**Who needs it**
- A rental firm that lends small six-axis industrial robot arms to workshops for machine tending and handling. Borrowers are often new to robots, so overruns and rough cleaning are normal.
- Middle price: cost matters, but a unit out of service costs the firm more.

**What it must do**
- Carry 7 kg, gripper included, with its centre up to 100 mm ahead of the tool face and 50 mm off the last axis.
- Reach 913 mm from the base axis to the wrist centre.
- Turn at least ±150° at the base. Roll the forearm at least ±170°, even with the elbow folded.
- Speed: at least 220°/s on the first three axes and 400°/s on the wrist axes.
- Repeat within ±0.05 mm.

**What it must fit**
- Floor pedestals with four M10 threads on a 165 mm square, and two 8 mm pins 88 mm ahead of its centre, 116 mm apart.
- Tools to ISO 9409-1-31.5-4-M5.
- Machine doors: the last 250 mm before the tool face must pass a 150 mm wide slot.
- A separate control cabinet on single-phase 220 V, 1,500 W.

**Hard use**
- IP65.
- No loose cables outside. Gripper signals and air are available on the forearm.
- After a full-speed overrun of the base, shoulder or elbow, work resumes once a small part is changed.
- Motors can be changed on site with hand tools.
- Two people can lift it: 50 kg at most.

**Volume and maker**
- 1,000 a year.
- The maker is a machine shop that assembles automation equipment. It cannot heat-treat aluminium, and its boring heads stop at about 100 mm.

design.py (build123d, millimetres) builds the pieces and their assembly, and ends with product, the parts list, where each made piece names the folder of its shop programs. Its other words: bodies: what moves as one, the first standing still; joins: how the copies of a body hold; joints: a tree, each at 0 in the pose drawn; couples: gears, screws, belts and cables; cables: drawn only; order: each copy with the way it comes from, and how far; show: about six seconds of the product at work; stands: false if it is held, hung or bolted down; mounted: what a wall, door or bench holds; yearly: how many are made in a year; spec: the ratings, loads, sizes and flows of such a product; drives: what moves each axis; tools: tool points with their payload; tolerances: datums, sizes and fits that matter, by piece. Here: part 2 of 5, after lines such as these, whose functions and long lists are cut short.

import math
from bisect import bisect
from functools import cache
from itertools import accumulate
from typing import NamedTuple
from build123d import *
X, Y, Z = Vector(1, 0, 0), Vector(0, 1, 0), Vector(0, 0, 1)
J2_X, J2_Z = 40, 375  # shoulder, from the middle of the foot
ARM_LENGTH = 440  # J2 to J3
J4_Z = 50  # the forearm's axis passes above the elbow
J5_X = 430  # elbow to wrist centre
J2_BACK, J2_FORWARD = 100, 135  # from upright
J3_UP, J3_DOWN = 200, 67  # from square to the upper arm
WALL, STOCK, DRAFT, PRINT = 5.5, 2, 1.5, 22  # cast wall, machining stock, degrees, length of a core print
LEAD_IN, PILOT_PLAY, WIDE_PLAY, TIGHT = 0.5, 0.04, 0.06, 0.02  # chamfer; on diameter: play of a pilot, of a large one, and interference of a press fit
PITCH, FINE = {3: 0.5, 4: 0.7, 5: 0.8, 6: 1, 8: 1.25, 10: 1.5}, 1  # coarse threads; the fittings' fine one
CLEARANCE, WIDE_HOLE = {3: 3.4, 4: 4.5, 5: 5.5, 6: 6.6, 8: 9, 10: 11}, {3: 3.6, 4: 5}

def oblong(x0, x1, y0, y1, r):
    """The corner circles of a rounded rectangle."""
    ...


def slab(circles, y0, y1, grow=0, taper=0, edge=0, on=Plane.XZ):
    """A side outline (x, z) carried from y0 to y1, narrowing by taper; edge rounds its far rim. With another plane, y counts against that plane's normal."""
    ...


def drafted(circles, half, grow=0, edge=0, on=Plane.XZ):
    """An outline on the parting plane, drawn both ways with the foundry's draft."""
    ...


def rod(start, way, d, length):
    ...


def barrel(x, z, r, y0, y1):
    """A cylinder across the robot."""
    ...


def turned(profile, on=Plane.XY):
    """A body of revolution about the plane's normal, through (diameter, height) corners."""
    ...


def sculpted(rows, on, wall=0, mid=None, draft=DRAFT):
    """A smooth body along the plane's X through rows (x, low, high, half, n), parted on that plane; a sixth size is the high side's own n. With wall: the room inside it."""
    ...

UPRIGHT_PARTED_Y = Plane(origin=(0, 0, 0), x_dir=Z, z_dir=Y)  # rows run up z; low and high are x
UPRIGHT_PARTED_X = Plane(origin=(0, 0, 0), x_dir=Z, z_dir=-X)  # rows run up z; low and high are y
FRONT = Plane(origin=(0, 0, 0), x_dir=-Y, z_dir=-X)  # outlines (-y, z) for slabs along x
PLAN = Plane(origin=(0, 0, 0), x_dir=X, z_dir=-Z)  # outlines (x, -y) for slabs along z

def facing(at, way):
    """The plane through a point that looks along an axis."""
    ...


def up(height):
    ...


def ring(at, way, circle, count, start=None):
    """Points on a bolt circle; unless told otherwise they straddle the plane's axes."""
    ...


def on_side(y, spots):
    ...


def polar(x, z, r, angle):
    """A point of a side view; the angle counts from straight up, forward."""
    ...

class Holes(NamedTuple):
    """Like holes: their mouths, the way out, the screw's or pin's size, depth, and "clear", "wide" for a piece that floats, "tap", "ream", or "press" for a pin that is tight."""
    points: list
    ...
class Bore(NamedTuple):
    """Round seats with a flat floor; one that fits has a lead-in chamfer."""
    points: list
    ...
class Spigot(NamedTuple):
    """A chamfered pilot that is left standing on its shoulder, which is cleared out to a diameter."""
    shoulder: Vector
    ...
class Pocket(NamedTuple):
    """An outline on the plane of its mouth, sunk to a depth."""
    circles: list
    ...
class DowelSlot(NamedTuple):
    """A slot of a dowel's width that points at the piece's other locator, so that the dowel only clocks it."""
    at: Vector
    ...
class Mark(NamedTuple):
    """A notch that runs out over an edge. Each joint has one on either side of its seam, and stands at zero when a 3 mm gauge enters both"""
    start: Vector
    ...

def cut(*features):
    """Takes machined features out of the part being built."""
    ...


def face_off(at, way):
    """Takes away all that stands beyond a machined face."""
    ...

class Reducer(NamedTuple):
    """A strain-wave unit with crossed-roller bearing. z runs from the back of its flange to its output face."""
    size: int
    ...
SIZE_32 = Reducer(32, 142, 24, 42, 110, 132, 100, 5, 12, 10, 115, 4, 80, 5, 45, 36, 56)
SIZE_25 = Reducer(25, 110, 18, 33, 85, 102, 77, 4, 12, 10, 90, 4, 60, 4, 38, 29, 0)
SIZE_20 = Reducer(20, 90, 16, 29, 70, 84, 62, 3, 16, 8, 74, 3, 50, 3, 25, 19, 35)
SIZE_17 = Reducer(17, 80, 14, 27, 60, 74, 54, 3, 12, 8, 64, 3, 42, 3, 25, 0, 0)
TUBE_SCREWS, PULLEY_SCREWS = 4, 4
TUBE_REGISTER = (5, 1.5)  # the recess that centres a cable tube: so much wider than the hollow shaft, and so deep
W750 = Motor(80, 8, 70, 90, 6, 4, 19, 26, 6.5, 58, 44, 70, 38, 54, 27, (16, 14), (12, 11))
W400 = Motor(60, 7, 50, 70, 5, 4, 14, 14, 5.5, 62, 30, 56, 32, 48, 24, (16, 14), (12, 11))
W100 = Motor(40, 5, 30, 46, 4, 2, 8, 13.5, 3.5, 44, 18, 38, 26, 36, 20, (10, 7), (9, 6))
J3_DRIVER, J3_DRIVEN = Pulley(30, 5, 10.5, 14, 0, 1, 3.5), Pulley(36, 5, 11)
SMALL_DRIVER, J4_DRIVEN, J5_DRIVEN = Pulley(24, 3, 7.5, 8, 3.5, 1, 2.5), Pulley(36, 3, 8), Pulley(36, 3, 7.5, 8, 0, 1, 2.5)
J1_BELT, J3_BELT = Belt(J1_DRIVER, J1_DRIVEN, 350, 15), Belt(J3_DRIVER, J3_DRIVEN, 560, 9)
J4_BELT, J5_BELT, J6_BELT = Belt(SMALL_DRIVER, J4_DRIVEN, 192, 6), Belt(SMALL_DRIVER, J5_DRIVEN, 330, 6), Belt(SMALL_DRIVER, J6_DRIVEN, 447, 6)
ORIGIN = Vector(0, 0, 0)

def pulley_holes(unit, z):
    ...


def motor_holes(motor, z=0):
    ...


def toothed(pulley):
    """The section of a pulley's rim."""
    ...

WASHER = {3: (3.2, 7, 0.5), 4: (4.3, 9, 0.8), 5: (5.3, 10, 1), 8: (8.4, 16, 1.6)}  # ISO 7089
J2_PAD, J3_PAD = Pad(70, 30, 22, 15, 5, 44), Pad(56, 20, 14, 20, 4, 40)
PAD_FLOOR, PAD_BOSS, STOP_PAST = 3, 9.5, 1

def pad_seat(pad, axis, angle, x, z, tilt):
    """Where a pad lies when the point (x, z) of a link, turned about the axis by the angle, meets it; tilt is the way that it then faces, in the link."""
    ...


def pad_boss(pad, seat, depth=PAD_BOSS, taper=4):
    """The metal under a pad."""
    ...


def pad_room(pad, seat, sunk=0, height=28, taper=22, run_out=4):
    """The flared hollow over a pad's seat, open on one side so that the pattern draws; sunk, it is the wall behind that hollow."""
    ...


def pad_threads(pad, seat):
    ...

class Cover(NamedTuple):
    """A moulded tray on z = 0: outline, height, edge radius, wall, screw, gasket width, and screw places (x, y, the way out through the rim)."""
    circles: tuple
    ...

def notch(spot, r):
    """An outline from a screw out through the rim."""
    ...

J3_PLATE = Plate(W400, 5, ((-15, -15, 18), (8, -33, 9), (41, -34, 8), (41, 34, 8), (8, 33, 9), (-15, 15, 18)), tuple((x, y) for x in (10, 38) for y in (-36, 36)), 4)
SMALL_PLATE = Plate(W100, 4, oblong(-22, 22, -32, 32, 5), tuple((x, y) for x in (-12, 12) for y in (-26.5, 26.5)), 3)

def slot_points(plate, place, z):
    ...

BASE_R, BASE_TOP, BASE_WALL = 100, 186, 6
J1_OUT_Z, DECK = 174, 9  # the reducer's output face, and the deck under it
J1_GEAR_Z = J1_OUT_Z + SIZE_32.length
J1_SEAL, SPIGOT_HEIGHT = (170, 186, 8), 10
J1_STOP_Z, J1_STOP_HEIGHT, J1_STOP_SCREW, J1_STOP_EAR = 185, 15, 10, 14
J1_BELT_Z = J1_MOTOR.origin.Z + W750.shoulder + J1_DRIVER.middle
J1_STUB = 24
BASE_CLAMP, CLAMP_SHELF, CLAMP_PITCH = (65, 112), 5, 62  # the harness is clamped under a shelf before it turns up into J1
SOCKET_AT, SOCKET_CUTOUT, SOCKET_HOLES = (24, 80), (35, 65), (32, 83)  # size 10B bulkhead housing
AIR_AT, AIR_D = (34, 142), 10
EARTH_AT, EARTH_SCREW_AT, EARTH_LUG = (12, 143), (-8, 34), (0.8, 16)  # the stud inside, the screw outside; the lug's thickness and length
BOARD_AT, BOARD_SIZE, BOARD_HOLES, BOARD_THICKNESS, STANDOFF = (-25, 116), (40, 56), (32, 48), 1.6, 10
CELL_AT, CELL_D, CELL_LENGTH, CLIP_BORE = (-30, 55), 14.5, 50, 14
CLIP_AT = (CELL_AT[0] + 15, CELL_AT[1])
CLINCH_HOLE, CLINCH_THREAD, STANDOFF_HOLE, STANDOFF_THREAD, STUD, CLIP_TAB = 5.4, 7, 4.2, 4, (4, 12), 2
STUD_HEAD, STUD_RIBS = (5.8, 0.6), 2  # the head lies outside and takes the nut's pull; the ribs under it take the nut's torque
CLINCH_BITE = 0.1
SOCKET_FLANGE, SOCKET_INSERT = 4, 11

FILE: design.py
def make_socket():
    """Bulkhead housing with its insert and locking pegs; the hood stands out along +z."""
    with BuildPart() as part:
        with BuildSketch():
            RectangleRounded(43, 93, 4)
            with GridLocations(*SOCKET_HOLES, 2, 2):
                Circle(CLEARANCE[4] / 2, mode=Mode.SUBTRACT)
        extrude(amount=SOCKET_FLANGE)
        add(slab(oblong(-21.5, 21.5, -36.5, 36.5, 5), 0, -27, on=Plane.XY))
        add(slab(oblong(-17, 17, -32, 32, 3), 0, SOCKET_INSERT, on=Plane.XY))
        add([rod((-26, y, 16), X, 7, 52) for y in (-22, 22)])
        add(slab(oblong(-18, 18, -33, 33, 3), -27, -21, on=Plane.XY), mode=Mode.SUBTRACT)
        with Locations((0, 0, 21)):
            with GridLocations(6, 5, 5, 12):
                Hole(1.2, 6)
    return part.part


def make_union_nut():
    with BuildPart() as part:
        with BuildSketch():
            RegularPolygon(7, 6, major_radius=False)
            Circle(AIR_D / 2, mode=Mode.SUBTRACT)
        extrude(amount=3)
    return part.part


def make_air_union():
    """A push-in bulkhead union for 4 mm tube; z = 0 is the plate's outer face."""
    with BuildPart() as part:
        add([up(-3) * make_union_nut(), turned([(4, -10), (AIR_D, -10), (AIR_D, 12), (4, 12)])])
    return part.part


def make_cell_clip():
    """A nylon P-clip that the cell spreads; its axis runs along y."""
    centre, outer = CELL_D / 2 + 1, CELL_D / 2 + 1
    with BuildPart() as part:
        with BuildSketch(Plane.XZ):
            with Locations((CELL_AT[0] - CLIP_AT[0], centre)):
                Circle(outer)
            with Locations((-4.5, CLIP_TAB / 2)):
                Rectangle(19, CLIP_TAB)
            with Locations((CELL_AT[0] - CLIP_AT[0], centre)):
                Circle(CLIP_BORE / 2, mode=Mode.SUBTRACT)
        extrude(amount=6, both=True)
        add(rod(ORIGIN, Z, CLEARANCE[4], 5), mode=Mode.SUBTRACT)
    return part.part


@cache
def make_clinch_nut():
    with BuildPart() as part:
        add(turned([(4, -0.9), (CLINCH_HOLE + CLINCH_BITE, -0.9), (CLINCH_HOLE + CLINCH_BITE, 0), (7.9, 0), (7.9, 3.2), (5.2, 3.2), (5.2, 11.2), (0, 11.2), (0, CLINCH_THREAD - 0.9), (4, CLINCH_THREAD - 0.9)]))
    return part.part


@cache
def make_stud():
    (d, length), (head_d, head) = STUD, STUD_HEAD
    with BuildPart() as part:
        add(turned([(0, -head), (head_d, -head), (head_d, 0), (d + CLINCH_BITE, 0), (d + CLINCH_BITE, STUD_RIBS), (d, STUD_RIBS), (d, length - 0.5), (d - 1, length), (0, length)]))
    return part.part


@cache
def make_standoff():
    with BuildPart() as part:
        add(rod(ORIGIN, Z, STANDOFF_HOLE + CLINCH_BITE, STANDOFF))
        add(rod(Z * STANDOFF, -Z, 3, STANDOFF_THREAD), mode=Mode.SUBTRACT)
    return part.part


@cache
def make_earth_lug():
    """A crimped ring terminal; its barrel points to +x."""
    thickness, length = EARTH_LUG
    with BuildPart() as part:
        add(slab(((0, 0, 4), (length - 7, 0, 2)), 0, -thickness, on=Plane.XY))
        add(rod((length, 0, 2.3), -X, 4.4, 9))
        add(rod(ORIGIN, Z, WASHER[4][0], thickness), mode=Mode.SUBTRACT)
    return part.part


# ================================================================ Turret
CHEEK_Y, HUB_Y = 56, 54.5  # inner faces of the forks at J2 and J3, and the ends of the barrels between them
SKIRT_Z, TURRET_Y, TURRET_SPLIT_Z = 187.5, 90, 234
CHEEK_FLOOR_Y, SPLIT_WALL = 66, 13
TURRET_COLUMN = [(180, -100, 100, 100, 2, 2), (207, -100, 100, 100, 2, 2), (232, -99, 112, 97, 2.4, 2.6), (262, -97, 135, 94, 2.8, 3.5), (300, -97, 165, 94, 2.9, 4.3), (380, -97, 200, 94, 2.9, 5), (465, -97, 200, 94, 2.9, 5)]
TURRET_SIDE = ((-40, 190, 70), (96, 192, 26), (98, 248, -20), (J2_X, J2_Z, 80), (-40, 215, 70))
TURRET_SADDLE = ((-105, 297, 10), (3, 263, -30), (120, 230, 14), (130, 465, 10), (-105, 465, 10))
TURRET_ROOM = ((-87, 234, 6), (68, 234, 6), (3, 263, 24.5), (-70, 277, 6))
TURRET_RIBS, RIB = (((-95, 226, 2), (-62, 226, 2), (-28, 288, 2), (-95, 288, 2)), ((60, 226, 2), (85, 226, 2), (85, 266, 2), (46, 266, 2))), 7  # from the stop pads down to the deck
TURRET_LUG, TURRET_BROW = oblong(BASE_R - 7, 130, SKIRT_Z - 9, SKIRT_Z + 30, 4), ((90, -34, 4), (116, -9, 6), (116, 9, 6), (90, 34, 4))
LUG_PLAN, BROW_Z = ((90, -7, 3), (109, -7, 3), (122, 0, 1.5), (109, 7, 3), (90, 7, 3)), J1_STOP_Z + J1_STOP_HEIGHT + 3  # the stop's finger bends round the lug's shoulder
CHEEK_BLOCK, CHEEK_BLOCK_Y = oblong(J2_X - 8, J2_X + 8, J2_Z + 75, J2_Z + 86, 3), 72  # a small block on the crown of the drive cheek
TURRET_CHEEK_ROOM = ((-87, 234, 6), (62, 234, 6), (98, 248, -29), (79, 292, 5), (J2_X, J2_Z, -79.5), (-46, 345, 4))
TURRET_HATCH, TURRET_CABLE_WAY = oblong(-20, 46, 252, 282, 12), oblong(-13, 21, 246, 280, 8)
TURRET_COVER = Cover(((-12, 266, 30), (38, 266, 30), (J2_X, J2_Z, 76.5)), 15, 13, 2.7, 4, 5,
                     ((13, 242, 180), (85, 307, 113), *((*polar(J2_X, J2_Z, 70.5, a), a) for a in (70, 0, -70)), (-33.5, 309, -87)))
J2_OUT_Y = 81  # the reducer's output face
J2_GEAR_Y = J2_OUT_Y - SIZE_32.length
J2_BEARING, J2_SEAL = (110, 126, 8), (110, 126, 7)
NECK_STOP_X, NECK_STOP_Z, NECK_SLOPE = 50.7, 95, 8  # where the upper arm's neck meets the J2 pads
TURRET_BOLTS, TURRET_DOWELS = ((-23, 256), (46, 256), (-26, 281), (29, 268)), ((-48, 268), (60, 246))
CHEEK_DOWEL, CHEEK_SEAT_Y, CABLE_HOLE = (6, 12), 64.5, 28
TURRET_GROMMET, TURRET_GROMMET_BORE = Vector(0, -CHEEK_FLOOR_Y, 264), 18  # it grips the whole harness, which packs to 19, between J1's twist and J2's loop
TURRET_EARTH = Vector(58, -CHEEK_FLOOR_Y - 3, 277)  # the turret has no motor, so it gets an earth wire of its own


class Sleeve(NamedTuple):
    """The hollow pivot on the undriven side of a fork; z = 0 is its flange's seat. It is a light press in its bearing and floats in the cheek, so that the bearing puts it on the reducer's axis."""
    d: float
    bore: float
    flange_d: float
    circle: float
    screws: int
    length: float

    @property
    def way_in(self):
        return self.d + 2 * SLEEVE_FLOAT


J2_SLEEVE, J3_SLEEVE, SLEEVE_FLANGE = Sleeve(110, 104, 128, 120, 12, 25.5), Sleeve(75, 69, 93, 85, 8, 26.5), 3
# Dowels, slot and bores put the cheek up to 0.35 off the axis. Once tight, J2's flange holds 7.2 kN by friction, and J3's 4.8. Two jacking screws draw the sleeve, and the J2 motor then passes through bearing and seal.
SLEEVE_FLOAT, SLEEVE_SCREW = 0.5, 4
SLEEVE_TIGHT = 0.01  # over the nickel, for which the seat is turned under size: the thin ring slides on, and so finds its place along the axis
CLAMP_END, CLAMP_INSIDE, CLAMP_HEIGHT, CLAMP_WIDTH, CLAMP_SHEET = 36, 40, 16, 16, 2
CLAMP_PAD = (36, 20, 5)  # two pads of solid rubber, 45 Shore A, leave 6 for lines 7 to 9.5 thick: they press with 300 N in all and 20 at least on each, and cover the saddle's edges


def cover_threads(cover, y, depth=9.5, which=slice(None)):
    return Holes(on_side(y, cover.spots[which]), Y * math.copysign(1, y), cover.screw, depth, "tap")


def clamp_threads(x, z):
    return Holes([Vector(x + k * CLAMP_PITCH / 2, -CHEEK_FLOOR_Y, z) for k in (-1, 1)], -Y, 4, 7.1, "tap")


class CheekCuts(NamedTuple):
    """What both support cheeks have: from inside the fork, then from under the cover."""
    mark: Mark
    dowel: Holes
    slot: DowelSlot
    bolts: Holes
    bolt_seats: Bore
    sleeve_seat: Bore
    sleeve_bore: Bore
    sleeve_threads: Holes


def cheek_cuts(x, z, sleeve, mark_r, mark_way, bolts, dowels):
    floor, seat = CHEEK_FLOOR_Y + 1, Vector(x, -CHEEK_SEAT_Y, z)
    first, second = on_side(-CHEEK_Y, dowels)
    return CheekCuts(Mark(Vector(x, -CHEEK_Y, z) + mark_way * mark_r, Y, mark_way * 12),
                     Holes([first], Y, CHEEK_DOWEL[0], 6, "ream"),
                     DowelSlot(second, Y, first, CHEEK_DOWEL[0], 6),
                     Holes(on_side(-CHEEK_Y, bolts), Y, 6, CHEEK_FLOOR_Y - CHEEK_Y, "clear"),
                     Bore(on_side(-floor, bolts), -Y, 12, floor - CHEEK_SEAT_Y),
                     Bore([Vector(x, -floor, z)], -Y, sleeve.flange_d + 2 * SLEEVE_FLOAT, floor - CHEEK_SEAT_Y),
                     Bore([seat], -Y, sleeve.way_in, CHEEK_SEAT_Y - CHEEK_Y + 0.5, LEAD_IN),
                     Holes(ring(seat, -Y, sleeve.circle, sleeve.screws), -Y, SLEEVE_SCREW, CHEEK_SEAT_Y - CHEEK_Y + 2 * PITCH[SLEEVE_SCREW], "tap"))


J2_AT = Vector(J2_X, 0, J2_Z)
TURRET_SEAL_BORE = Bore([Z * SKIRT_Z], -Z, J1_SEAL[1], J1_SEAL[2], LEAD_IN)
TURRET_GEAR_SEAT = Bore([Z * (J1_GEAR_Z - 4)], -Z, SIZE_32.d + 6, 4)
TURRET_GEAR_PILOT = Bore([Z * J1_GEAR_Z], -Z, SIZE_32.back_d, 13, LEAD_IN)
TURRET_GEAR_THREADS = Holes(ring(Z * J1_GEAR_Z, -Z, SIZE_32.flange_circle, SIZE_32.screws), -Z, SIZE_32.screw, 13.5, "tap")
TURRET_J2_SEAT = Bore([J2_AT + Y * (J2_OUT_Y - 4)], -Y, SIZE_32.out_d + 8, 4)
TURRET_J2_PILOT = Bore([J2_AT + Y * J2_OUT_Y], -Y, SIZE_32.front_d, 14, LEAD_IN)
TURRET_J2_HOLES = Holes(ring(J2_AT + Y * TURRET_Y, Y, SIZE_32.out_circle, SIZE_32.screws), Y, SIZE_32.screw, TURRET_Y - J2_OUT_Y, "clear")
TURRET_SPLIT = Pocket(oblong(-150, 150, TURRET_SPLIT_Z, 330, 10), Plane.XZ.offset(BASE_R + 2), BASE_R + 2 - CHEEK_Y)
TURRET_FLAT = Pocket(oblong(-150, 150, -480, -TURRET_SPLIT_Z, 10), facing(Y * (BASE_R + 2), Y), BASE_R + 2 - TURRET_Y)
TURRET_BOLT_THREADS = Holes(on_side(-CHEEK_Y, TURRET_BOLTS), -Y, 6, SPLIT_WALL + 2, "tap")
TURRET_DOWEL_HOLES = Holes(on_side(-CHEEK_Y, TURRET_DOWELS), -Y, CHEEK_DOWEL[0], 7, "press")
TURRET_MARK, J2_MARK_R = Mark(Vector(BASE_R + 3, 0, SKIRT_Z), -Z, X * 23), 72
J2_PADS = [pad_seat(J2_PAD, J2_AT, angle, side * NECK_STOP_X, NECK_STOP_Z, -side * (90 + NECK_SLOPE)) for side, angle in ((1, J2_FORWARD), (-1, -J2_BACK))]
TURRET_PAD_THREADS = [pad_threads(J2_PAD, seat) for seat in J2_PADS]
TURRET_CHEEK_CUTS = cheek_cuts(J2_X, J2_Z, J2_SLEEVE, J2_MARK_R, X, TURRET_BOLTS, TURRET_DOWELS)
TURRET_EARTH_SEAT, TURRET_EARTH_THREAD = Bore([TURRET_EARTH - Y * STOCK], -Y, 16, STOCK), Holes([TURRET_EARTH], -Y, 4, 8.5, "tap")
TURRET_GROMMET_HOLE = Bore([TURRET_GROMMET], -Y, CABLE_HOLE, CHEEK_FLOOR_Y - CHEEK_Y + 0.5, LEAD_IN)


@cache
def turret_skin():
    """A round column that swells forward, trimmed to the teardrop of the cheeks."""
    with BuildPart() as part:
        add(sculpted(TURRET_COLUMN, UPRIGHT_PARTED_Y, mid=0, draft=0))
        # The lug that meets the J1 stop hangs from a wide brow.
        add(drafted(TURRET_LUG, 12) & slab(LUG_PLAN, SKIRT_Z - 12, BROW_Z + 20, on=PLAN))
        add(drafted(oblong(80, 130, BROW_Z, BROW_Z + 20, 2), 40) & slab(TURRET_BROW, BROW_Z - 5, BROW_Z + 25, on=PLAN))
        add(drafted(TURRET_SIDE, BASE_R + 4), mode=Mode.INTERSECT)
    return part.part


@cache
def turret_room():
    return sculpted(TURRET_COLUMN, UPRIGHT_PARTED_Y, WALL, mid=0, draft=0)


@cache
def turret_outside():
    with BuildPart() as part:
        add([turret_skin(), slab(CHEEK_BLOCK, 0, CHEEK_BLOCK_Y, taper=DRAFT, edge=1)])
        add(drafted(oblong(-200, 200, SKIRT_Z - 4.5, 600, 5), BASE_R + 6), mode=Mode.INTERSECT)
        add(slab(oblong(-160, 160, TURRET_SPLIT_Z + 1.5, 480, 5), -BASE_R - 4, -CHEEK_Y - STOCK, taper=DRAFT), mode=Mode.SUBTRACT)
    return part.part


@cache
def turret_core():
    skirt = J1_SEAL[1] - 2 * STOCK
    with BuildPart() as part:
        add([slab(TURRET_ROOM, SPLIT_WALL - CHEEK_Y, CHEEK_Y + 8), slab(TURRET_CHEEK_ROOM, CHEEK_Y + WALL, TURRET_Y - 7)])
        add(turret_room(), mode=Mode.INTERSECT)
        add([slab(rib, -RIB / 2, RIB / 2) for rib in TURRET_RIBS], mode=Mode.SUBTRACT)
        add([pad_boss(J2_PAD, seat) for seat in J2_PADS], mode=Mode.SUBTRACT)
        add([barrel(x, z, 5.5, TURRET_Y - 14, TURRET_Y) for x, z, _ in TURRET_COVER.spots], mode=Mode.SUBTRACT)
        add(turned([(0, SKIRT_Z - PRINT), (skirt, SKIRT_Z - PRINT), (skirt, J1_GEAR_Z + 2), (skirt - 8, J1_GEAR_Z + 6), (158, J1_GEAR_Z + 6), (150, J1_GEAR_Z - STOCK), (111, J1_GEAR_Z - STOCK), (111, J1_GEAR_Z + 15), (0, J1_GEAR_Z + 15)]))
        add(slab(TURRET_HATCH, CHEEK_Y + 10, TURRET_Y + PRINT, taper=DRAFT))
        add(slab(TURRET_CABLE_WAY, SPLIT_WALL + 2 - CHEEK_Y, -CHEEK_Y - PRINT, taper=DRAFT))
    return part.part


@cache
def turret_saddle_core():
    """The gap between the cheeks, and the J2 reducer's pocket in the far one."""
    pocket, pad = SIZE_32.d + 5, SIZE_32.out_d + 4
    with BuildPart() as part:
        add([slab(TURRET_SADDLE, 0, CHEEK_Y, taper=DRAFT), slab(TURRET_SADDLE, 0, -CHEEK_Y - 2 * STOCK, taper=DRAFT)])
        add([pad_boss(J2_PAD, seat) for seat in J2_PADS], mode=Mode.SUBTRACT)
        add(turned([(0, CHEEK_Y - 5), (pocket, CHEEK_Y - 5), (pocket, J2_OUT_Y - 2), (pocket - 6, J2_OUT_Y + 1), (pad + 2, J2_OUT_Y + 1), (pad, J2_OUT_Y - STOCK), (77, J2_OUT_Y - STOCK),
                    (75, TURRET_Y + PRINT), (0, TURRET_Y + PRINT)], facing(J2_AT, Y)))
    return part.part


def make_turret():
    with BuildPart() as part:
        add(turret_outside())
        add(turret_core(), mode=Mode.SUBTRACT)
        add(turret_saddle_core(), mode=Mode.SUBTRACT)
        # Skirt and J1 reducer
        face_off(Z * SKIRT_Z, -Z)
        cut(TURRET_SEAL_BORE, TURRET_GEAR_SEAT)
        cut(TURRET_GEAR_PILOT, TURRET_GEAR_THREADS, TURRET_MARK)
        # Joint face of the support cheek, and the J2 reducer's seat
        cut(TURRET_SPLIT, TURRET_J2_SEAT, TURRET_FLAT)
        cut(TURRET_BOLT_THREADS, TURRET_DOWEL_HOLES, TURRET_J2_PILOT, TURRET_J2_HOLES, cover_threads(TURRET_COVER, TURRET_Y), *TURRET_PAD_THREADS)
    return part.part


TURRET_CHEEK_Z = TURRET_SPLIT_Z + 0.3


@cache
def turret_cheek_outside():
    with BuildPart() as part:
        add(turret_skin())
        add(slab(oblong(-160, 160, TURRET_CHEEK_Z - 3, 480, 5), STOCK - CHEEK_Y, -TURRET_Y - STOCK, taper=DRAFT), mode=Mode.INTERSECT)
    return part.part


@cache
def turret_cheek_core():
    with BuildPart() as part:
        add(slab([(x, max(z, TURRET_CHEEK_Z + 12), r) for x, z, r in TURRET_CHEEK_ROOM], -CHEEK_FLOOR_Y - 0.5, 7 - TURRET_Y))
        add(turret_room(), mode=Mode.INTERSECT)
        add(slab(TURRET_COVER.circles, -TURRET_Y - PRINT, -CHEEK_FLOOR_Y, -WALL, edge=3))
        add([barrel(x, z, 5.5, -CHEEK_FLOOR_Y + 1, -TURRET_Y - STOCK) for x, z, _ in TURRET_COVER.spots], mode=Mode.SUBTRACT)
        add(rod(TURRET_EARTH - Y * 1.5, Y, 12, 6), mode=Mode.SUBTRACT)
        add([barrel(J2_X, J2_Z, J2_SLEEVE.way_in / 2 - STOCK, -CHEEK_FLOOR_Y - 2, STOCK - CHEEK_Y), barrel(TURRET_GROMMET.X, TURRET_GROMMET.Z, CABLE_HOLE / 2 - STOCK, -CHEEK_FLOOR_Y - 2, STOCK - CHEEK_Y)])
    return part.part


def make_turret_cheek():
    with BuildPart() as part:
        add(turret_cheek_outside())
        add(turret_cheek_core(), mode=Mode.SUBTRACT)
        face_off(Y * -CHEEK_Y, Y)
        face_off(Y * -TURRET_Y, -Y)
        face_off(Z * TURRET_CHEEK_Z, -Z)
        cut(*TURRET_CHEEK_CUTS)
        cut(cover_threads(TURRET_COVER, -TURRET_Y), TURRET_GROMMET_HOLE, TURRET_EARTH_SEAT, TURRET_EARTH_THREAD)
    return part.part


def sleeve_holes(sleeve):
    return Holes(ring(Z * -SLEEVE_FLANGE, -Z, sleeve.circle, sleeve.screws), -Z, SLEEVE_SCREW, SLEEVE_FLANGE, "wide")


def jacking_threads(sleeve):
    return Holes(ring(Z * -SLEEVE_FLANGE, -Z, sleeve.circle, 2, 0), -Z, SLEEVE_SCREW, SLEEVE_FLANGE + 2 * PITCH[SLEEVE_SCREW], "tap")


def sleeve_profile(sleeve, over=SLEEVE_TIGHT):
    """Outside and inside, each from the tip to the flange; the seat is so much over the bearing's nominal bore."""
    d = sleeve.d + over
    return ([(d - 1.5, sleeve.length), (d, sleeve.length - 1.5), (d, 0), (sleeve.flange_d, 0), (sleeve.flange_d, -SLEEVE_FLANGE)],
            [(sleeve.bore + 1, sleeve.length), (sleeve.bore, sleeve.length - 0.5), (sleeve.bore, 1 - SLEEVE_FLANGE), (sleeve.bore + 2, -SLEEVE_FLANGE)])


def make_sleeve(sleeve):
    outside, inside = sleeve_profile(sleeve)
    with BuildPart() as part:
        add(turned(outside + inside[::-1]))
        cut(sleeve_holes(sleeve), jacking_threads(sleeve))
    return part.part


class Tube(NamedTuple):
    """Shields the cables from a reducer's fast hollow shaft; z = 0 is its flange's seat, and the bore is that at the tip."""
    unit: Reducer
    bore: float
    wall: float
    flange_d: float
    length: float
    play: float
    root: float


J1_TUBE, J4_TUBE, TUBE_FLANGE, TUBE_TAPER = Tube(SIZE_32, 27, 1.5, 65, 86, 0.4, 1), Tube(SIZE_20, 14.5, 1, 43, 58, 0.2, 0.6), 2.5, 1 / 52


def tube_holes(tube):
    return Holes(ring(Z * -TUBE_FLANGE, -Z, tube.unit.tube_circle, TUBE_SCREWS), -Z, 3, TUBE_FLANGE, "clear")


def tube_outside(tube):
    """A rib on the flange centres it in the reducer's back cover; 0.6 or more stays free all round in the hollow shaft."""
    tip, pilot, rib = tube.bore + 2 * tube.wall, tube.unit.shaft_d + TUBE_REGISTER[0] - tube.play, TUBE_REGISTER[1] - 0.2
    with BuildPart() as part:
        add(turned([(0, -TUBE_FLANGE), (tube.flange_d, -TUBE_FLANGE), (tube.flange_d - 0.2, 0), (pilot, 0), (pilot - 0.05, rib), (pilot - 2.8, rib), (pilot - 3, 0),
                    (tip + tube.length * TUBE_TAPER, 0), (tip, tube.length), (0, tube.length)]))
        # The tube's root on the flange
        fillet(part.edges().filter_by(GeomType.CIRCLE).filter_by_position(Axis.Z, 0, 0).sort_by(SortBy.RADIUS)[0], tube.root)
    return part.part


def tube_cores(tube):
    """The bore, whose mouth is rounded with one wall more than the root, and the screw holes."""
    mouth = tube.bore + tube.length * TUBE_TAPER
    foot = mouth + 4 * (tube.root + tube.wall)
    with BuildPart() as bore:
        add(turned([(0, -TUBE_FLANGE - 1), (foot, -TUBE_FLANGE - 1), (foot, -TUBE_FLANGE), (mouth, -TUBE_FLANGE), (tube.bore, tube.length), (0, tube.length)]))
        fillet(bore.edges().filter_by(GeomType.CIRCLE).filter_by_position(Axis.Z, -TUBE_FLANGE, -TUBE_FLANGE).sort_by(SortBy.RADIUS)[0], tube.root + tube.wall)
    return [bore.part, *(rod(p, Z, CLEARANCE[3], TUBE_FLANGE) for p in tube_holes(tube).points)]


def make_cable_tube(tube):
    with BuildPart() as part:
        add(tube_outside(tube))
        add(tube_cores(tube), mode=Mode.SUBTRACT)
    return part.part


@cache
def make_harness_clamp():
    """A saddle over the flat bundle; its feet stand on z = 0."""
    t, wall, end = CLAMP_SHEET, (CLAMP_INSIDE + CLAMP_SHEET) / 2, CLAMP_END
    with BuildPart() as part:
        with BuildSketch(Plane.XZ):
            with BuildLine():
                FilletPolyline((-end, t / 2), (-wall, t / 2), (-wall, CLAMP_HEIGHT + t / 2), (wall, CLAMP_HEIGHT + t / 2), (wall, t / 2), (end, t / 2), radius=1.5 * t)
            trace(line_width=t)
        extrude(amount=CLAMP_WIDTH / 2, both=True)
        add([rod((k * CLAMP_PITCH / 2, 0, 0), Z, CLEARANCE[4], t) for k in (-1, 1)], mode=Mode.SUBTRACT)
    return part.part


@cache
def make_clamp_pad():
    with BuildPart() as part:
        with BuildSketch():
            RectangleRounded(*CLAMP_PAD[:2], 2)
        extrude(amount=CLAMP_PAD[2])
    return part.part


# Pulleys on the hollow shafts. z = 0 is the shaft's end, the reducer lies toward -z.
PULLEY_WEB = 4
J1_PULLEY_Z = J1_OUT_Z - J1_STUB - J1_BELT_Z  # the middle of the teeth


def cap_pulley_holes(unit):
    return Holes(pulley_holes(unit, PULLEY_WEB), Z, 3, PULLEY_WEB, "clear")


def cap_pulley_bore(unit, middle, width):
    """Diameter and height of the corners inside: the shaft's seat, the web, and the recess for the screw heads."""
    low, high, heads = middle - width / 2, middle + width / 2, unit.shaft_d + 3
    return [(unit.shaft_d + 1, low), (unit.shaft_d, low + 0.5), (unit.shaft_d, 0), (unit.hollow_d - 2, 0), (unit.hollow_d - 2, PULLEY_WEB), (heads, PULLEY_WEB), (heads, high)]


def make_cap_pulley(pulley, unit, middle):
    bore = cap_pulley_bore(unit, middle, pulley.width)
    with BuildPart() as part:
        extrude(Plane.XY.offset(bore[0][1]) * toothed(pulley), pulley.width)
        add(turned([(0, bore[0][1]), *bore, (0, bore[-1][1])]), mode=Mode.SUBTRACT)
        cut(cap_pulley_holes(unit))
    return part.part


# ================================================================ Upper arm
BARREL_R, ARM_Y, FORK_Z, FORK_R = 77, 85, 305, 25
J3_BELT_LEAN = 1.2  # the motor lies a little behind the middle, clear of the scoop
J3_MOTOR_X, J3_MOTOR_Z = polar(0, ARM_LENGTH, J3_BELT.centres, 180 + J3_BELT_LEAN)
POD = ((0, 240, 52), (0, ARM_LENGTH, 62))
NECK = [(20, -51, 51, 70, 6), (60, -51, 51, 57, 5), (110, -48, 48, 49, 4.5), (160, -46, 46, 46, 4), (190, -49, 49, 47, 4), (215, -56, 56, 49, 4), (245, -69, 69, 50, 4.3), (280, -77, 77, 51, 4.5), (340, -78, 78, 51, 4.5)]
POD_ROOM = ((0, 240, 46), (48, 391, 5), (0, ARM_LENGTH, -63), (-48, 391, 5))  # it runs up beside the reducer's pocket, so that no lump is left there
SCOOP = ((119, 90), (119, 150), (147, 203), (147, 320))  # diameters along the folded forearm, in which it can roll
SCOOP_FOLD, J3_SPACER = 75, 18  # the scoop is cut for 8 degrees more than J3's range, which an overrun needs; the spacer lifts the front pad to suit
NECK_WEB = oblong(-30, 30, -28, 28, 14)  # the opening of the web behind the place that meets the J2 pads
ARM_MOTOR_WAY, ARM_HATCH, ARM_CABLE_WAY = oblong(-36, 28, 210, 285, 8), oblong(-30, 30, 300, 366, 14), oblong(-18, 18, 206, 256, 8)
ARM_THROAT = oblong(-40, 38, 240, 298, 10)  # where the neck's hollow opens into the pod's
ARM_COVER = Cover(((0, 240, 50.5), (0, ARM_LENGTH, 60.5)), 23.5, 17, 2.7, 4, 4,
                  ((0, 195.5, 180), (48.5, 320, 93), (53, 408, 93), (0, ARM_LENGTH + 54.5, 0), (-53, 408, -93), (-48.5, 320, -93)))
ADAPTER_FLANGE, ADAPTER_PLATE, ADAPTER_D, ADAPTER_O_RING = 4, 9, 122, (115, 1.5)
J2_SEAT_Y = J2_GEAR_Y - ADAPTER_FLANGE
J2_MOTOR_Y = J2_SEAT_Y - ADAPTER_PLATE
J2_WASHER_Y = J2_MOTOR_Y + W750.shaft + 0.5
J3_OUT_Y = 77
J3_GEAR_Y, J3_STUB = J3_OUT_Y - SIZE_25.length, 18
J3_MOTOR = Plane(origin=(J3_MOTOR_X, ARM_Y, J3_MOTOR_Z), x_dir=Z.rotate(Axis.Y, J3_BELT_LEAN), z_dir=Y)
J3_BELT_Y = ARM_Y + W400.shoulder + J3_DRIVER.middle
J3_PULLEY_Z = J3_BELT_Y - J3_OUT_Y - J3_STUB
J3_BEARING, J3_SEAL = (75, 95, 10), (75, 95, 6)
ARM_BOLTS, ARM_DOWELS, ARM_CLAMPS = tuple((x, z) for x in (-31, 31) for z in (226, 276)), ((-33, 251), (33, 251)), ((0, 296), (0, 350))

J3_AT = Z * ARM_LENGTH
ARM_GEAR_SEAT = Bore([Y * HUB_Y], Y, SIZE_32.d + 4, HUB_Y - J2_SEAT_Y)
ARM_GEAR_PILOT = Bore([Y * J2_SEAT_Y], Y, ADAPTER_D, 14, LEAD_IN)
ARM_GEAR_THREADS = Holes(ring(Y * J2_SEAT_Y, Y, SIZE_32.flange_circle, SIZE_32.screws), Y, SIZE_32.screw, 15, "tap")
ARM_BEARING_BORE = Bore([Y * -HUB_Y], -Y, J2_BEARING[1] - TIGHT, J2_BEARING[2] + J2_SEAL[2] + 0.5, LEAD_IN)

ARM_SHOULDER = Bore([Y * (ARM_BEARING_BORE.depth - HUB_Y)], -Y, ADAPTER_D + 1, 6.5)
ARM_MARK, J3_MARK_R = Mark(Vector(J2_MARK_R, -HUB_Y, 0), -Y, X * 10), 55
ARM_J3_SEAT = Bore([J3_AT + Y * (J3_OUT_Y - 4)], -Y, SIZE_25.out_d + 8, 4)
ARM_J3_PILOT = Bore([J3_AT + Y * J3_OUT_Y], -Y, SIZE_25.front_d, 13, LEAD_IN)
ARM_J3_HOLES = Holes(ring(J3_AT + Y * ARM_Y, Y, SIZE_25.out_circle, SIZE_25.screws), Y, SIZE_25.screw, ARM_Y - J3_OUT_Y, "clear")
ARM_PLATE_THREADS = Holes(slot_points(J3_PLATE, J3_MOTOR, 0), Y, J3_PLATE.screw, 8.5, "tap")
ARM_BOLT_THREADS = Holes(on_side(-CHEEK_Y, ARM_BOLTS), -Y, 6, SPLIT_WALL + 2, "tap")
ARM_DOWEL_HOLES = Holes(on_side(-CHEEK_Y, ARM_DOWELS), -Y, CHEEK_DOWEL[0], 7, "press")
ARM_BARREL_ENDS = [Bore([Y * side * (HUB_Y + 6)], Y * side, 2 * BARREL_R + 8, 6) for side in (-1, 1)]
ARM_CHEEK_CUTS = cheek_cuts(0, ARM_LENGTH, J3_SLEEVE, J3_MARK_R, Z, ARM_BOLTS, ARM_DOWELS)
# The pads lie at the edges of the fork's floor: the front one meets the extension's underside, the rear one the top of the elbow's nose.
J3_PADS = [pad_seat(J3_PAD, J3_AT, SCOOP_FOLD, 148, J4_Z - 46, 0), pad_seat(J3_PAD, J3_AT, -J3_UP, 88, J4_Z + 53, 182)]
ARM_PAD_THREADS = [pad_threads(J3_PAD, seat) for seat in J3_PADS]


def fork_gap(grow=0):
    """The U between the pods, drafted from the arm's middle plane."""
    gap, reach = oblong(-CHEEK_Y, CHEEK_Y + 5, FORK_Z, 560, FORK_R), 70
    return [slab(gap, side * reach, 0, grow + reach * math.tan(math.radians(DRAFT)), DRAFT, on=FRONT) for side in (-1, 1)]


def scoop(grow=0):
    folded = Pos(J3_AT) * Rot(0, SCOOP_FOLD, 0) * Pos(0, 0, J4_Z)
    return folded * turned([(0, SCOOP[0][1]), *((d + 2 * grow, x) for d, x in SCOOP), (0, SCOOP[-1][1])], Plane(origin=ORIGIN, x_dir=Z, z_dir=X))


@cache
def arm_outside():
    with BuildPart() as part:
        add(sculpted(NECK, UPRIGHT_PARTED_X))
        # The pods' roots, and the far pod itself
        add([slab(POD, side * (CHEEK_Y + 5), side * 40, edge=12) for side in (-1, 1)])
        add(slab(POD, CHEEK_Y + 5, ARM_Y + 6, taper=DRAFT))
        add(drafted(oblong(-ARM_Y - 3.6, CHEEK_Y + 3.4, -100, 600, 5), BARREL_R + 3, on=FRONT), mode=Mode.INTERSECT)
        add(pad_boss(J3_PAD, J3_PADS[1], 30))
        add(fork_gap(), mode=Mode.SUBTRACT)
        add(scoop(), mode=Mode.SUBTRACT)
        add([pad_room(J3_PAD, seat) for seat in J3_PADS], mode=Mode.SUBTRACT)
        add(barrel(0, 0, BARREL_R, -CHEEK_Y - 5, CHEEK_Y + 5) & drafted(oblong(-HUB_Y - 4, HUB_Y + 4, -100, 100, 5), BARREL_R + 3, on=FRONT))
    return part.part


@cache
def arm_core():
    inside, shoulder, ring_y = 2 * (BARREL_R - WALL), J2_BEARING[1] - 6.5, J2_SEAT_Y - 13
    with BuildPart() as part:
        add(sculpted(NECK, UPRIGHT_PARTED_X, 5))
        add(slab(oblong(-80, 80, 25, 335, 5), SPLIT_WALL - CHEEK_Y, CHEEK_Y + 10), mode=Mode.INTERSECT)
        add(fork_gap(5), mode=Mode.SUBTRACT)
        add(scoop(4.5), mode=Mode.SUBTRACT)
        add([pad_room(J3_PAD, seat, PAD_BOSS) for seat in J3_PADS], mode=Mode.SUBTRACT)
        web = NECK_STOP_Z - RIB / 2, NECK_STOP_Z + RIB / 2
        add(slab(oblong(-60, 60, -60, 60, 5), *web, on=PLAN) - slab(NECK_WEB, *web, on=PLAN), mode=Mode.SUBTRACT)
        add([barrel(0, 0, BARREL_R + 1, ring_y, CHEEK_Y), barrel(0, 0, BARREL_R + 1, -34, -CHEEK_Y)], mode=Mode.SUBTRACT)
        add(turned([(0, -HUB_Y - PRINT), (shoulder, -HUB_Y - PRINT), (shoulder, -34.5), (inside - 6, -33.5), (inside, -30), (inside, ring_y - 4), (inside - 6, ring_y - 0.5), (ADAPTER_D - 4, ring_y - 0.5),
                    (ADAPTER_D - 4, J2_SEAT_Y + STOCK), (SIZE_32.d, J2_SEAT_Y + STOCK), (SIZE_32.d, HUB_Y + PRINT), (0, HUB_Y + PRINT)], facing(ORIGIN, Y)))
        add([slab(POD_ROOM, CHEEK_Y + 6.5, ARM_Y - 7), slab(ARM_THROAT, CHEEK_Y - 8, ARM_Y - 10)])
        add([barrel(x, z, 5.5, CHEEK_Y, ARM_Y) for x, z, _ in ARM_COVER.spots], mode=Mode.SUBTRACT)
        add([slab(ARM_MOTOR_WAY, CHEEK_Y - 10, ARM_Y + PRINT), slab(ARM_HATCH, ARM_Y - 10, ARM_Y + PRINT), slab(ARM_CABLE_WAY, SPLIT_WALL + 8 - CHEEK_Y, -CHEEK_Y - PRINT)])
    return part.part


@cache
def arm_pod_core():
    """The J3 reducer's pocket."""
    pocket, pad = SIZE_25.d + 5, SIZE_25.out_d + 4
    return turned([(0, CHEEK_Y - PRINT), (pocket, CHEEK_Y - PRINT), (pocket, J3_OUT_Y - 2), (pocket - 6, J3_OUT_Y + 1), (pad + 2, J3_OUT_Y + 1), (pad, J3_OUT_Y - STOCK), (56, J3_OUT_Y - STOCK),
                   (56, ARM_Y + PRINT), (0, ARM_Y + PRINT)], facing(J3_AT, Y))


def make_upper_arm():
    with BuildPart() as part:
        add(arm_outside())
        add([arm_core(), arm_pod_core()], mode=Mode.SUBTRACT)
        face_off(Y * ARM_Y, Y)
        face_off(Y * -CHEEK_Y, -Y)
        # The barrel: J2 reducer on the far side, bearing and zero mark on the near one
        cut(*ARM_BARREL_ENDS, ARM_J3_SEAT)
        cut(ARM_GEAR_SEAT, ARM_BEARING_BORE, ARM_MARK)
        cut(ARM_SHOULDER, ARM_GEAR_PILOT, ARM_GEAR_THREADS)
        # The fork: J3 reducer, motor plate, cover, support cheek and stop pads
        cut(ARM_J3_PILOT, ARM_J3_HOLES, ARM_PLATE_THREADS, cover_threads(ARM_COVER, ARM_Y), ARM_BOLT_THREADS, ARM_DOWEL_HOLES, *ARM_PAD_THREADS)
    return part.part


@cache
def arm_cheek_casting():
    """An open tray that draws from the sand without a core."""
    rim, back = -ARM_Y - STOCK, STOCK - CHEEK_Y
    with BuildPart() as tray:
        add(slab(ARM_COVER.circles, rim, -CHEEK_FLOOR_Y, -4.5, 2, 3))
        add([slab(notch(spot, 6), 1 - CHEEK_FLOOR_Y, rim - 1, 0.7, 2) for spot in ARM_COVER.spots], mode=Mode.SUBTRACT)
    with BuildPart() as part:
        add(slab(POD, back, rim, 0.1, DRAFT))
        add(tray.part, mode=Mode.SUBTRACT)
        add(slab(ARM_CABLE_WAY, -CHEEK_FLOOR_Y - 1, back, 0.3, 3), mode=Mode.SUBTRACT)
        add(turned([(0, back), (J3_SLEEVE.d - 5, back), (J3_SLEEVE.d - 3.5, -CHEEK_FLOOR_Y - 1), (0, -CHEEK_FLOOR_Y - 1)], facing(J3_AT, Y)), mode=Mode.SUBTRACT)
    return part.part


def make_arm_cheek():
    with BuildPart() as part:
        add(arm_cheek_casting())
        face_off(Y * -CHEEK_Y, Y)
        face_off(Y * -ARM_Y, -Y)
        cut(*ARM_CHEEK_CUTS)
        cut(cover_threads(ARM_COVER, -ARM_Y), *(clamp_threads(*at) for at in ARM_CLAMPS))
    return part.part


def make_pad_spacer():
    """The block under J3's front pad; z = 0 is its seat."""
    with BuildPart() as part:
        with BuildSketch():
            Rectangle(J3_PAD.base, J3_PAD.length)
            with GridLocations(0, J3_PAD.pitch, 1, 2):
                Circle(CLEARANCE[J3_PAD.screw] / 2, mode=Mode.SUBTRACT)
        extrude(amount=J3_SPACER)
    return part.part


# The J2 motor's adapter: z = 0 is the motor's face, and the reducer's pilot sits in its far side.
ADAPTER_TOP, O_RING_DEPTH = ADAPTER_PLATE + ADAPTER_FLANGE, 1.15
ADAPTER_HOLES = Holes(ring(Z * ADAPTER_TOP, Z, SIZE_32.flange_circle, SIZE_32.screws), Z, SIZE_32.screw, ADAPTER_FLANGE, "clear")
ADAPTER_THREADS = Holes(motor_holes(W750, ADAPTER_PLATE - 0.3), Z, W750.screw, ADAPTER_PLATE + 2, "tap")
ADAPTER_OUTSIDE = [(ADAPTER_D - 1, 0), (ADAPTER_D - WIDE_PLAY, 0.5), (ADAPTER_D - WIDE_PLAY, ADAPTER_PLATE), (SIZE_32.d, ADAPTER_PLATE), (SIZE_32.d, ADAPTER_TOP)]
ADAPTER_INSIDE = [(SIZE_32.back_d + 4.2, ADAPTER_TOP), (SIZE_32.back_d + 4.2, ADAPTER_TOP - O_RING_DEPTH), (SIZE_32.back_d + 0.6, ADAPTER_TOP - O_RING_DEPTH), (SIZE_32.back_d, ADAPTER_TOP - O_RING_DEPTH - 0.3),
                  (SIZE_32.back_d, ADAPTER_PLATE - 0.3), (W750.pilot, ADAPTER_PLATE - 0.3), (W750.pilot, 0.5), (W750.pilot + 1, 0)]


def make_motor_adapter():
    with BuildPart() as part:
        add(turned(ADAPTER_OUTSIDE + ADAPTER_INSIDE))
        cut(ADAPTER_HOLES, ADAPTER_THREADS)
    return part.part


# ================================================================ Elbow
ELBOW_BACK, ELBOW_NOSE, ELBOW_R, ELBOW_RING_Y = -64, 101, 62, 34.5
ELBOW_ROWS = [(-72, -34, 101, 52, 4), (-30, -35, 103, 52.5, 4.5), (20, -36, 103, 52.5, 4.5), (58, -35, 103, 52.5, 4.3), (72, -29, 103, 53, 3.6), (84, -17, 103, 53, 2.8), (94, -6, 103, 53, 2.1), (107, -3, 103, 53, 2)]
ELBOW_OPENING = oblong(-44, 44, -26, 93, 25)
ELBOW_COVER = Cover(oblong(-51, 51, -33, 100, 32), 26.5, 18, 2.7, 4, 5, ((37, 86, 45), (37, -19, 135), (-37, -19, -135), (-37, 86, -45)))
# The J4 reducer is sized by its bearing, which carries the forearm alone: it allows 187 N m of tilt in work, where J1's and J3's peaks together ask 175, and 770 at rest
J4_OUT_X, J4_WALL, J4_SEAL = 80, 7, (SIZE_20.d, 98, 5)
J4_GEAR_X = J4_OUT_X + SIZE_20.length
J4_MOTOR = Plane(origin=(52, 0, J4_Z - J4_BELT.centres), x_dir=Z, z_dir=X)
J4_BELT_X = J4_MOTOR.origin.X + W100.shoulder + SMALL_DRIVER.middle
J4_STUB = J4_OUT_X - J4_BELT_X + J4_DRIVEN.width / 2
J4_HUB, J4_HUB_D, J4_SET_Z = 8, 33, 12  # the pulley's hub, and its set screws from the toothed end
J4_AT = Z * J4_Z

ELBOW_ENDS = [Bore([Y * side * (HUB_Y + 4)], Y * side, 2 * ELBOW_R + 8, 4) for side in (-1, 1)]
ELBOW_GEAR_SEAT = Bore([Y * HUB_Y], Y, SIZE_25.d + 3, HUB_Y - J3_GEAR_Y)
ELBOW_GEAR_PILOT = Bore([Y * J3_GEAR_Y], Y, SIZE_25.back_d, 10.5, LEAD_IN)
ELBOW_GEAR_THREADS = Holes(ring(Y * J3_GEAR_Y, Y, SIZE_25.flange_circle, SIZE_25.screws), Y, SIZE_25.screw, 8.5, "tap")
ELBOW_BEARING_BORE = Bore([Y * -HUB_Y], -Y, J3_BEARING[1] - TIGHT, J3_BEARING[2] + J3_SEAL[2] + 0.5, LEAD_IN)
J4_MARK_R = 52
ELBOW_MARKS = [Mark(Vector(0, -HUB_Y, J3_MARK_R), -Y, Z * 10), Mark(Vector(ELBOW_NOSE, 0, J4_Z + J4_MARK_R), X, Z * 5)]
ELBOW_SEAL_BORE = Bore([J4_AT + X * ELBOW_NOSE], X, J4_SEAL[1], J4_SEAL[2], LEAD_IN)
ELBOW_J4_SEAT = Bore([J4_AT + X * (J4_OUT_X + 7)], X, SIZE_20.out_d + 6, 7)
ELBOW_J4_PILOT = Bore([J4_AT + X * J4_OUT_X], X, SIZE_20.front_d, J4_WALL + 2.5, LEAD_IN)
ELBOW_J4_HOLES = Holes(ring(J4_AT + X * J4_OUT_X, X, SIZE_20.out_circle, SIZE_20.screws), X, SIZE_20.screw, J4_WALL + 1.5, "clear")
ELBOW_WALL_FACE = Bore([J4_AT + X * (J4_OUT_X - J4_WALL - 4)], -X, SIZE_20.out_circle + 8, 4)
ELBOW_PLATE_THREADS = Holes(slot_points(SMALL_PLATE, J4_MOTOR, SMALL_PLATE.thickness), -X, SMALL_PLATE.screw, 8, "tap")
ELBOW_PLATE_SEATS = Bore([Vector(p.X - 4, math.copysign(23.5, p.Y), J4_MOTOR.origin.Z + 0.8 * (p.Z - J4_MOTOR.origin.Z)) for p in ELBOW_PLATE_THREADS.points], -X, 20, 4)
ELBOW_COVER_THREADS = Holes([Vector(ELBOW_BACK, y, z) for y, z, _ in ELBOW_COVER.spots], -X, ELBOW_COVER.screw, 9, "tap")


@cache
def elbow_outside():
    end = HUB_Y + STOCK
    with BuildPart() as part:
        add(sculpted(ELBOW_ROWS, Plane.XZ))
        add(drafted(oblong(ELBOW_BACK - 3.4, ELBOW_NOSE + 3.4, -100, 140, 5), end), mode=Mode.INTERSECT)
        add(turned([(0, -end), (2 * ELBOW_R - 3, -end), (2 * ELBOW_R, 0), (2 * ELBOW_R - 3, end), (0, end)], facing(ORIGIN, Y)))
    return part.part


@cache
def elbow_core():
    wall_x, inside, shoulder, pilot = J4_OUT_X - J4_WALL - 1.5, 2 * (ELBOW_R - 6), J3_BEARING[1] - 4, SIZE_20.front_d - 2 * STOCK
    with BuildPart() as part:
        add(sculpted(ELBOW_ROWS, Plane.XZ, 5))
        chin = slab(oblong(wall_x - 20, J4_OUT_X + STOCK, -100, J4_Z - 28, 4), -60, 60) - rod(J4_AT + X * wall_x, X, SIZE_20.out_d + 18, 20)
        add(slab(oblong(ELBOW_BACK + 7, wall_x, -100, 140, 5), -60, 60) + chin, mode=Mode.INTERSECT)
        add([barrel(0, 0, ELBOW_R - 2, side * ELBOW_RING_Y, side * 60) for side in (-1, 1)], mode=Mode.SUBTRACT)
        add(turned([(0, -HUB_Y - PRINT), (shoulder, -HUB_Y - PRINT), (shoulder, 0.5 - ELBOW_RING_Y), (inside - 6, 0.5 - ELBOW_RING_Y), (inside, 3.5 - ELBOW_RING_Y), (inside, ELBOW_RING_Y - 3.5),
                    (inside - 6, ELBOW_RING_Y - 0.5), (SIZE_25.back_d - 4, ELBOW_RING_Y - 0.5), (SIZE_25.back_d - 4, J3_GEAR_Y + STOCK), (SIZE_25.d - 1, J3_GEAR_Y + STOCK), (SIZE_25.d - 1, HUB_Y + PRINT),
                    (0, HUB_Y + PRINT)], facing(ORIGIN, Y)))
        add(slab(ELBOW_OPENING, ELBOW_BACK + 8, ELBOW_BACK - PRINT, on=FRONT))
        add(turned([(0, wall_x - 2), (pilot, wall_x - 2), (pilot, J4_OUT_X + STOCK), (SIZE_20.out_d + 2, J4_OUT_X + STOCK), (SIZE_20.out_d + 3, J4_OUT_X + 7), (SIZE_20.d + 2, J4_OUT_X + 7),
                    (SIZE_20.d + 4, J4_OUT_X + 9), (SIZE_20.d + 4, ELBOW_NOSE + PRINT), (0, ELBOW_NOSE + PRINT)], facing(J4_AT, X)))
        # Bosses for the motor plate and the cover's screws
        add([rod(p - X * STOCK, X, 9.5, J4_OUT_X + 6 - p.X) for p in ELBOW_PLATE_THREADS.points], mode=Mode.SUBTRACT)
        add([slab(notch(spot, 5.5), ELBOW_BACK - 4, ELBOW_BACK + 15, on=FRONT) for spot in ELBOW_COVER.spots], mode=Mode.SUBTRACT)
    return part.part


def make_elbow_housing():
    with BuildPart() as part:
        add(elbow_outside())
        add(elbow_core(), mode=Mode.SUBTRACT)
        face_off(X * ELBOW_BACK, -X)
        face_off(X * ELBOW_NOSE, X)
        # J3: reducer on the far side, bearing and zero mark on the near one
        cut(*ELBOW_ENDS)
        cut(ELBOW_GEAR_SEAT, ELBOW_BEARING_BORE, *ELBOW_MARKS)
        cut(ELBOW_GEAR_PILOT, ELBOW_GEAR_THREADS)
        # J4: seal, reducer, motor plate; the rear cover
        cut(ELBOW_SEAL_BORE, ELBOW_J4_SEAT, ELBOW_WALL_FACE, ELBOW_PLATE_SEATS)
        cut(ELBOW_J4_PILOT, ELBOW_J4_HOLES, ELBOW_PLATE_THREADS, ELBOW_COVER_THREADS)
    return part.part


J4_SET_THREADS = [Holes([way * J4_HUB_D / 2 + Z * J4_SET_Z], way, 3, 5.5, "tap") for way in (X, Y)]
J4_PULLEY_TOP = J4_DRIVEN.width + J4_HUB
J4_PULLEY_BORE = [(SIZE_20.shaft_d + 1, J4_PULLEY_TOP), (SIZE_20.shaft_d, J4_PULLEY_TOP - 0.5), (SIZE_20.shaft_d, 0)]


def make_j4_pulley():
    with BuildPart() as part:
        extrude(toothed(J4_DRIVEN), J4_DRIVEN.width)
        add(rod(Z * J4_DRIVEN.width, Z, J4_HUB_D, J4_HUB))
        add(turned([(0, J4_PULLEY_TOP), *J4_PULLEY_BORE, (0, 0)]), mode=Mode.SUBTRACT)
        cut(*J4_SET_THREADS)
    return part.part


# ================================================================ Forearm
EXTENSION_BACK, JOINT_X, EXTENSION_WEB, JOINT_PILOT, JOINT_CIRCLE, JOINT_DOWEL = 102, 160, 9, (38, 3), 49, (4, 10)
EXTENSION_ROWS = [(96, -52, 52, 52, 2), (115, -50, 50, 50, 2), (138, -46, 46, 46, 2.1), (JOINT_X, -45, 45, 46, 2.6), (166, -45, 45, 46.5, 2.7)]
FORE_ROWS = [(150, -45, 45, 45.5, 2.5), (JOINT_X, -45, 45, 46, 2.6), (185, -46, 46, 54, 3.4), (230, -47, 47, 62, 4), (350, -46, 46, 66, 4.5), (J5_X, -45, 45, 70, 8)]
FORE_Y, FORE_INSIDE_Y, FORE_GAP_Y, FORE_BOSS_Y, FORE_BOSS_R = 46, 36, 39.5, 25, 44
FORE_THROAT = (J5_X - 137, 0, 75)  # the convex end of the fork's gap
FORE_GAP = ((FORE_THROAT[0], 0, -FORE_THROAT[2]), (352, -62, 4), (J5_X + 55, -58, 8), (J5_X + 55, 58, 8), (352, 62, 4))
FORE_WINDOW = oblong(204, 334, -22, 22, 5)
FORE_COVER = Cover(((218, 0, 41), (J5_X, 0, 43.5)), 17.5, 14, 2.4, 3, 3.2, ((197, 29, -36), (197, -29, -144), (276, 36.5, 0), (276, -36.5, 180), (403, 37.5, 0), (403, -37.5, 180)))
PLATE_SINK = 3  # the J5 pulley then runs 1 clear of its reducer
J5_MOTOR = Plane(origin=(J5_X - J5_BELT.centres, FORE_Y - PLATE_SINK, 0), x_dir=X, z_dir=Y)
J6_MOTOR = Plane(origin=(J5_X - J6_BELT.centres, PLATE_SINK - FORE_Y, 0), x_dir=X, z_dir=-Y)
WRIST_BELT_Y = FORE_Y - PLATE_SINK + W100.shoulder + SMALL_DRIVER.middle
J5_PULLEY_Y, J6_PULLEY_Y = WRIST_BELT_Y - J5_DRIVEN.middle, WRIST_BELT_Y - SMALL_DRIVER.middle
J5_SEAT_Y, J5_OUT_Y = FORE_Y - SIZE_17.flange, FORE_Y - SIZE_17.length
USER_SOCKET_X, USER_AIR_X, USER_SEAT_Z, USER_BOSS = 205, 236, 45.5, 8
AIR_THREAD, AIR_SPOUT, FORE_WEB = 3.5, (15, 7), 11  # the inner fitting's spout: its length, and how far it lies under the boss
CARRIER_SCREWS, J5_BEARING = 6, (50, 65, 7)
# A lip seal closes the gap on either side of the wrist: one runs on the reducer's output ring, the other on a hard wear sleeve on the carrier
J5_DRIVE_SEAL, J5_SEAL = (SIZE_17.out_d, 66, 4), (55, J5_BEARING[1], 4)
J5_TRACK = (J5_SEAL[0] - 0.6, J5_SEAL[0], 5.5)
GROMMET_BORE = 12.5  # for a bundle of 13
J5_AT = X * J5_X

EXTENSION_GEAR_SEAT = Bore([X * EXTENSION_BACK], -X, SIZE_20.d + 3, J4_GEAR_X - EXTENSION_BACK)
EXTENSION_GEAR_PILOT = Bore([X * J4_GEAR_X], -X, SIZE_20.back_d, 12, LEAD_IN)
EXTENSION_GEAR_THREADS = Holes(ring(X * J4_GEAR_X, -X, SIZE_20.flange_circle, SIZE_20.screws), -X, SIZE_20.screw, 10, "tap")
EXTENSION_WEB_FACE = Bore([X * (JOINT_X - EXTENSION_WEB - 4)], -X, JOINT_CIRCLE + 11, 4)
EXTENSION_PILOT = Bore([X * JOINT_X], X, JOINT_PILOT[0], JOINT_PILOT[1] + 0.5, LEAD_IN)
EXTENSION_HOLES = Holes(ring(X * JOINT_X, X, JOINT_CIRCLE, 6), X, 5, EXTENSION_WEB, "clear")
EXTENSION_DOWEL_SLOT = DowelSlot(Vector(JOINT_X, 0, -35), X, X * JOINT_X, JOINT_DOWEL[0], 5)
EXTENSION_MARK = Mark(Vector(EXTENSION_BACK, 0, J4_MARK_R - 3), -X, Z * 6)
FORE_SPIGOT = Spigot(X * JOINT_X, -X, JOINT_PILOT[0] - PILOT_PLAY, JOINT_PILOT[1], 112)
FORE_JOINT_THREADS = Holes(EXTENSION_HOLES.points, -X, 5, 13, "tap")
FORE_DOWEL_HOLE = Holes([EXTENSION_DOWEL_SLOT.at], -X, JOINT_DOWEL[0], 6, "press")
FORE_FLANGE_SEATS = [Bore([J5_AT + Y * side * FORE_Y], Y * side, SIZE_17.d, SIZE_17.flange, 0.3) for side in (-1, 1)]
FORE_BORES = [Bore([J5_AT + Y * side * J5_SEAT_Y], Y * side, J5_DRIVE_SEAL[1], J5_SEAT_Y - FORE_BOSS_Y + STOCK + 1, 0.3) for side in (-1, 1)]
FORE_BOSS_FACES = [Bore([J5_AT + Y * side * (FORE_BOSS_Y - 2 * STOCK)], Y * -side, 2 * (FORE_BOSS_R + STOCK), 2 * STOCK) for side in (-1, 1)]  # the wrist turns 1 from each
FORE_MARK = Mark(Vector(J5_X, FORE_BOSS_Y + 6, FORE_BOSS_R), Z, Y * -9)
FORE_FLANGE_THREADS = [Holes(ring(J5_AT + Y * side * J5_SEAT_Y, Y * side, SIZE_17.flange_circle, count), Y * side, 3, 8, "tap") for side, count in ((-1, CARRIER_SCREWS), (1, SIZE_17.screws))]
FORE_PLATE_POCKETS = [Pocket(oblong(-25, 25, -33, 33, 5.5), motor.offset(PLATE_SINK), PLATE_SINK) for motor in (J6_MOTOR, J5_MOTOR)]
FORE_PLATE_THREADS = [Holes(slot_points(SMALL_PLATE, motor, 0), motor.z_dir, SMALL_PLATE.screw, 8.5, "tap") for motor in (J6_MOTOR, J5_MOTOR)]
FORE_COVER_THREADS = [[cover_threads(FORE_COVER, side * FORE_Y, 6.5, slice(4)), cover_threads(FORE_COVER, side * FORE_Y, 7.5, slice(4, 6))] for side in (-1, 1)]  # blind; through the fork's cheeks
FORE_USER_SEATS = [Bore([Vector(x, 0, USER_SEAT_Z + 3)], Z, d, 3) for x, d in ((USER_SOCKET_X, 24), (USER_AIR_X, 12))]
FORE_USER_THREADS = [Holes([Vector(x, 0, USER_SEAT_Z)], Z, d, 10.5, "tap", fine) for x, d, fine in ((USER_SOCKET_X, 12, True), (USER_AIR_X, 5, False))]


@cache
def extension_outside():
    with BuildPart() as part:
        add(sculpted(EXTENSION_ROWS, Plane.XZ))
        add(drafted(oblong(EXTENSION_BACK - 3.3, JOINT_X + 3.2, -70, 70, 5), 55), mode=Mode.INTERSECT)
    return part.part


@cache
def extension_core():
    web = JOINT_X - EXTENSION_WEB - STOCK
    return turned([(0, EXTENSION_BACK - PRINT), (SIZE_20.d - 1, EXTENSION_BACK - PRINT), (SIZE_20.d - 1, J4_GEAR_X - STOCK), (SIZE_20.back_d - 4, J4_GEAR_X - STOCK), (SIZE_20.back_d - 4, J4_GEAR_X + 9),
                   (77, J4_GEAR_X + 12), (82, J4_GEAR_X + 19), (78, web - 4), (70, web), (CABLE_HOLE, web), (CABLE_HOLE, JOINT_X + PRINT), (0, JOINT_X + PRINT)], facing(ORIGIN, X))


def make_extension():
    with BuildPart() as part:
        add(extension_outside())
        add(extension_core(), mode=Mode.SUBTRACT)
        face_off(X * EXTENSION_BACK, -X)
        face_off(X * JOINT_X, X)
        cut(EXTENSION_GEAR_SEAT, EXTENSION_WEB_FACE, EXTENSION_PILOT)
        cut(EXTENSION_GEAR_PILOT, EXTENSION_GEAR_THREADS, EXTENSION_HOLES, EXTENSION_DOWEL_SLOT, EXTENSION_MARK)
    return part.part


@cache
def forearm_outside():
    body = sculpted(FORE_ROWS, Plane.XZ)
    with BuildPart() as part:
        add(body)
        # The nose is the last section turned about the wrist axis.
        upper_half = body.faces().sort_by(Axis.X)[-1].split(Plane.XY)
        add(Solid.revolve(upper_half, 180, Axis(J5_AT, Y)))
        add(drafted(oblong(JOINT_X - JOINT_PILOT[1] - 3, 520, -70, 70, 5), FORE_Y + STOCK), mode=Mode.INTERSECT)
    return part.part
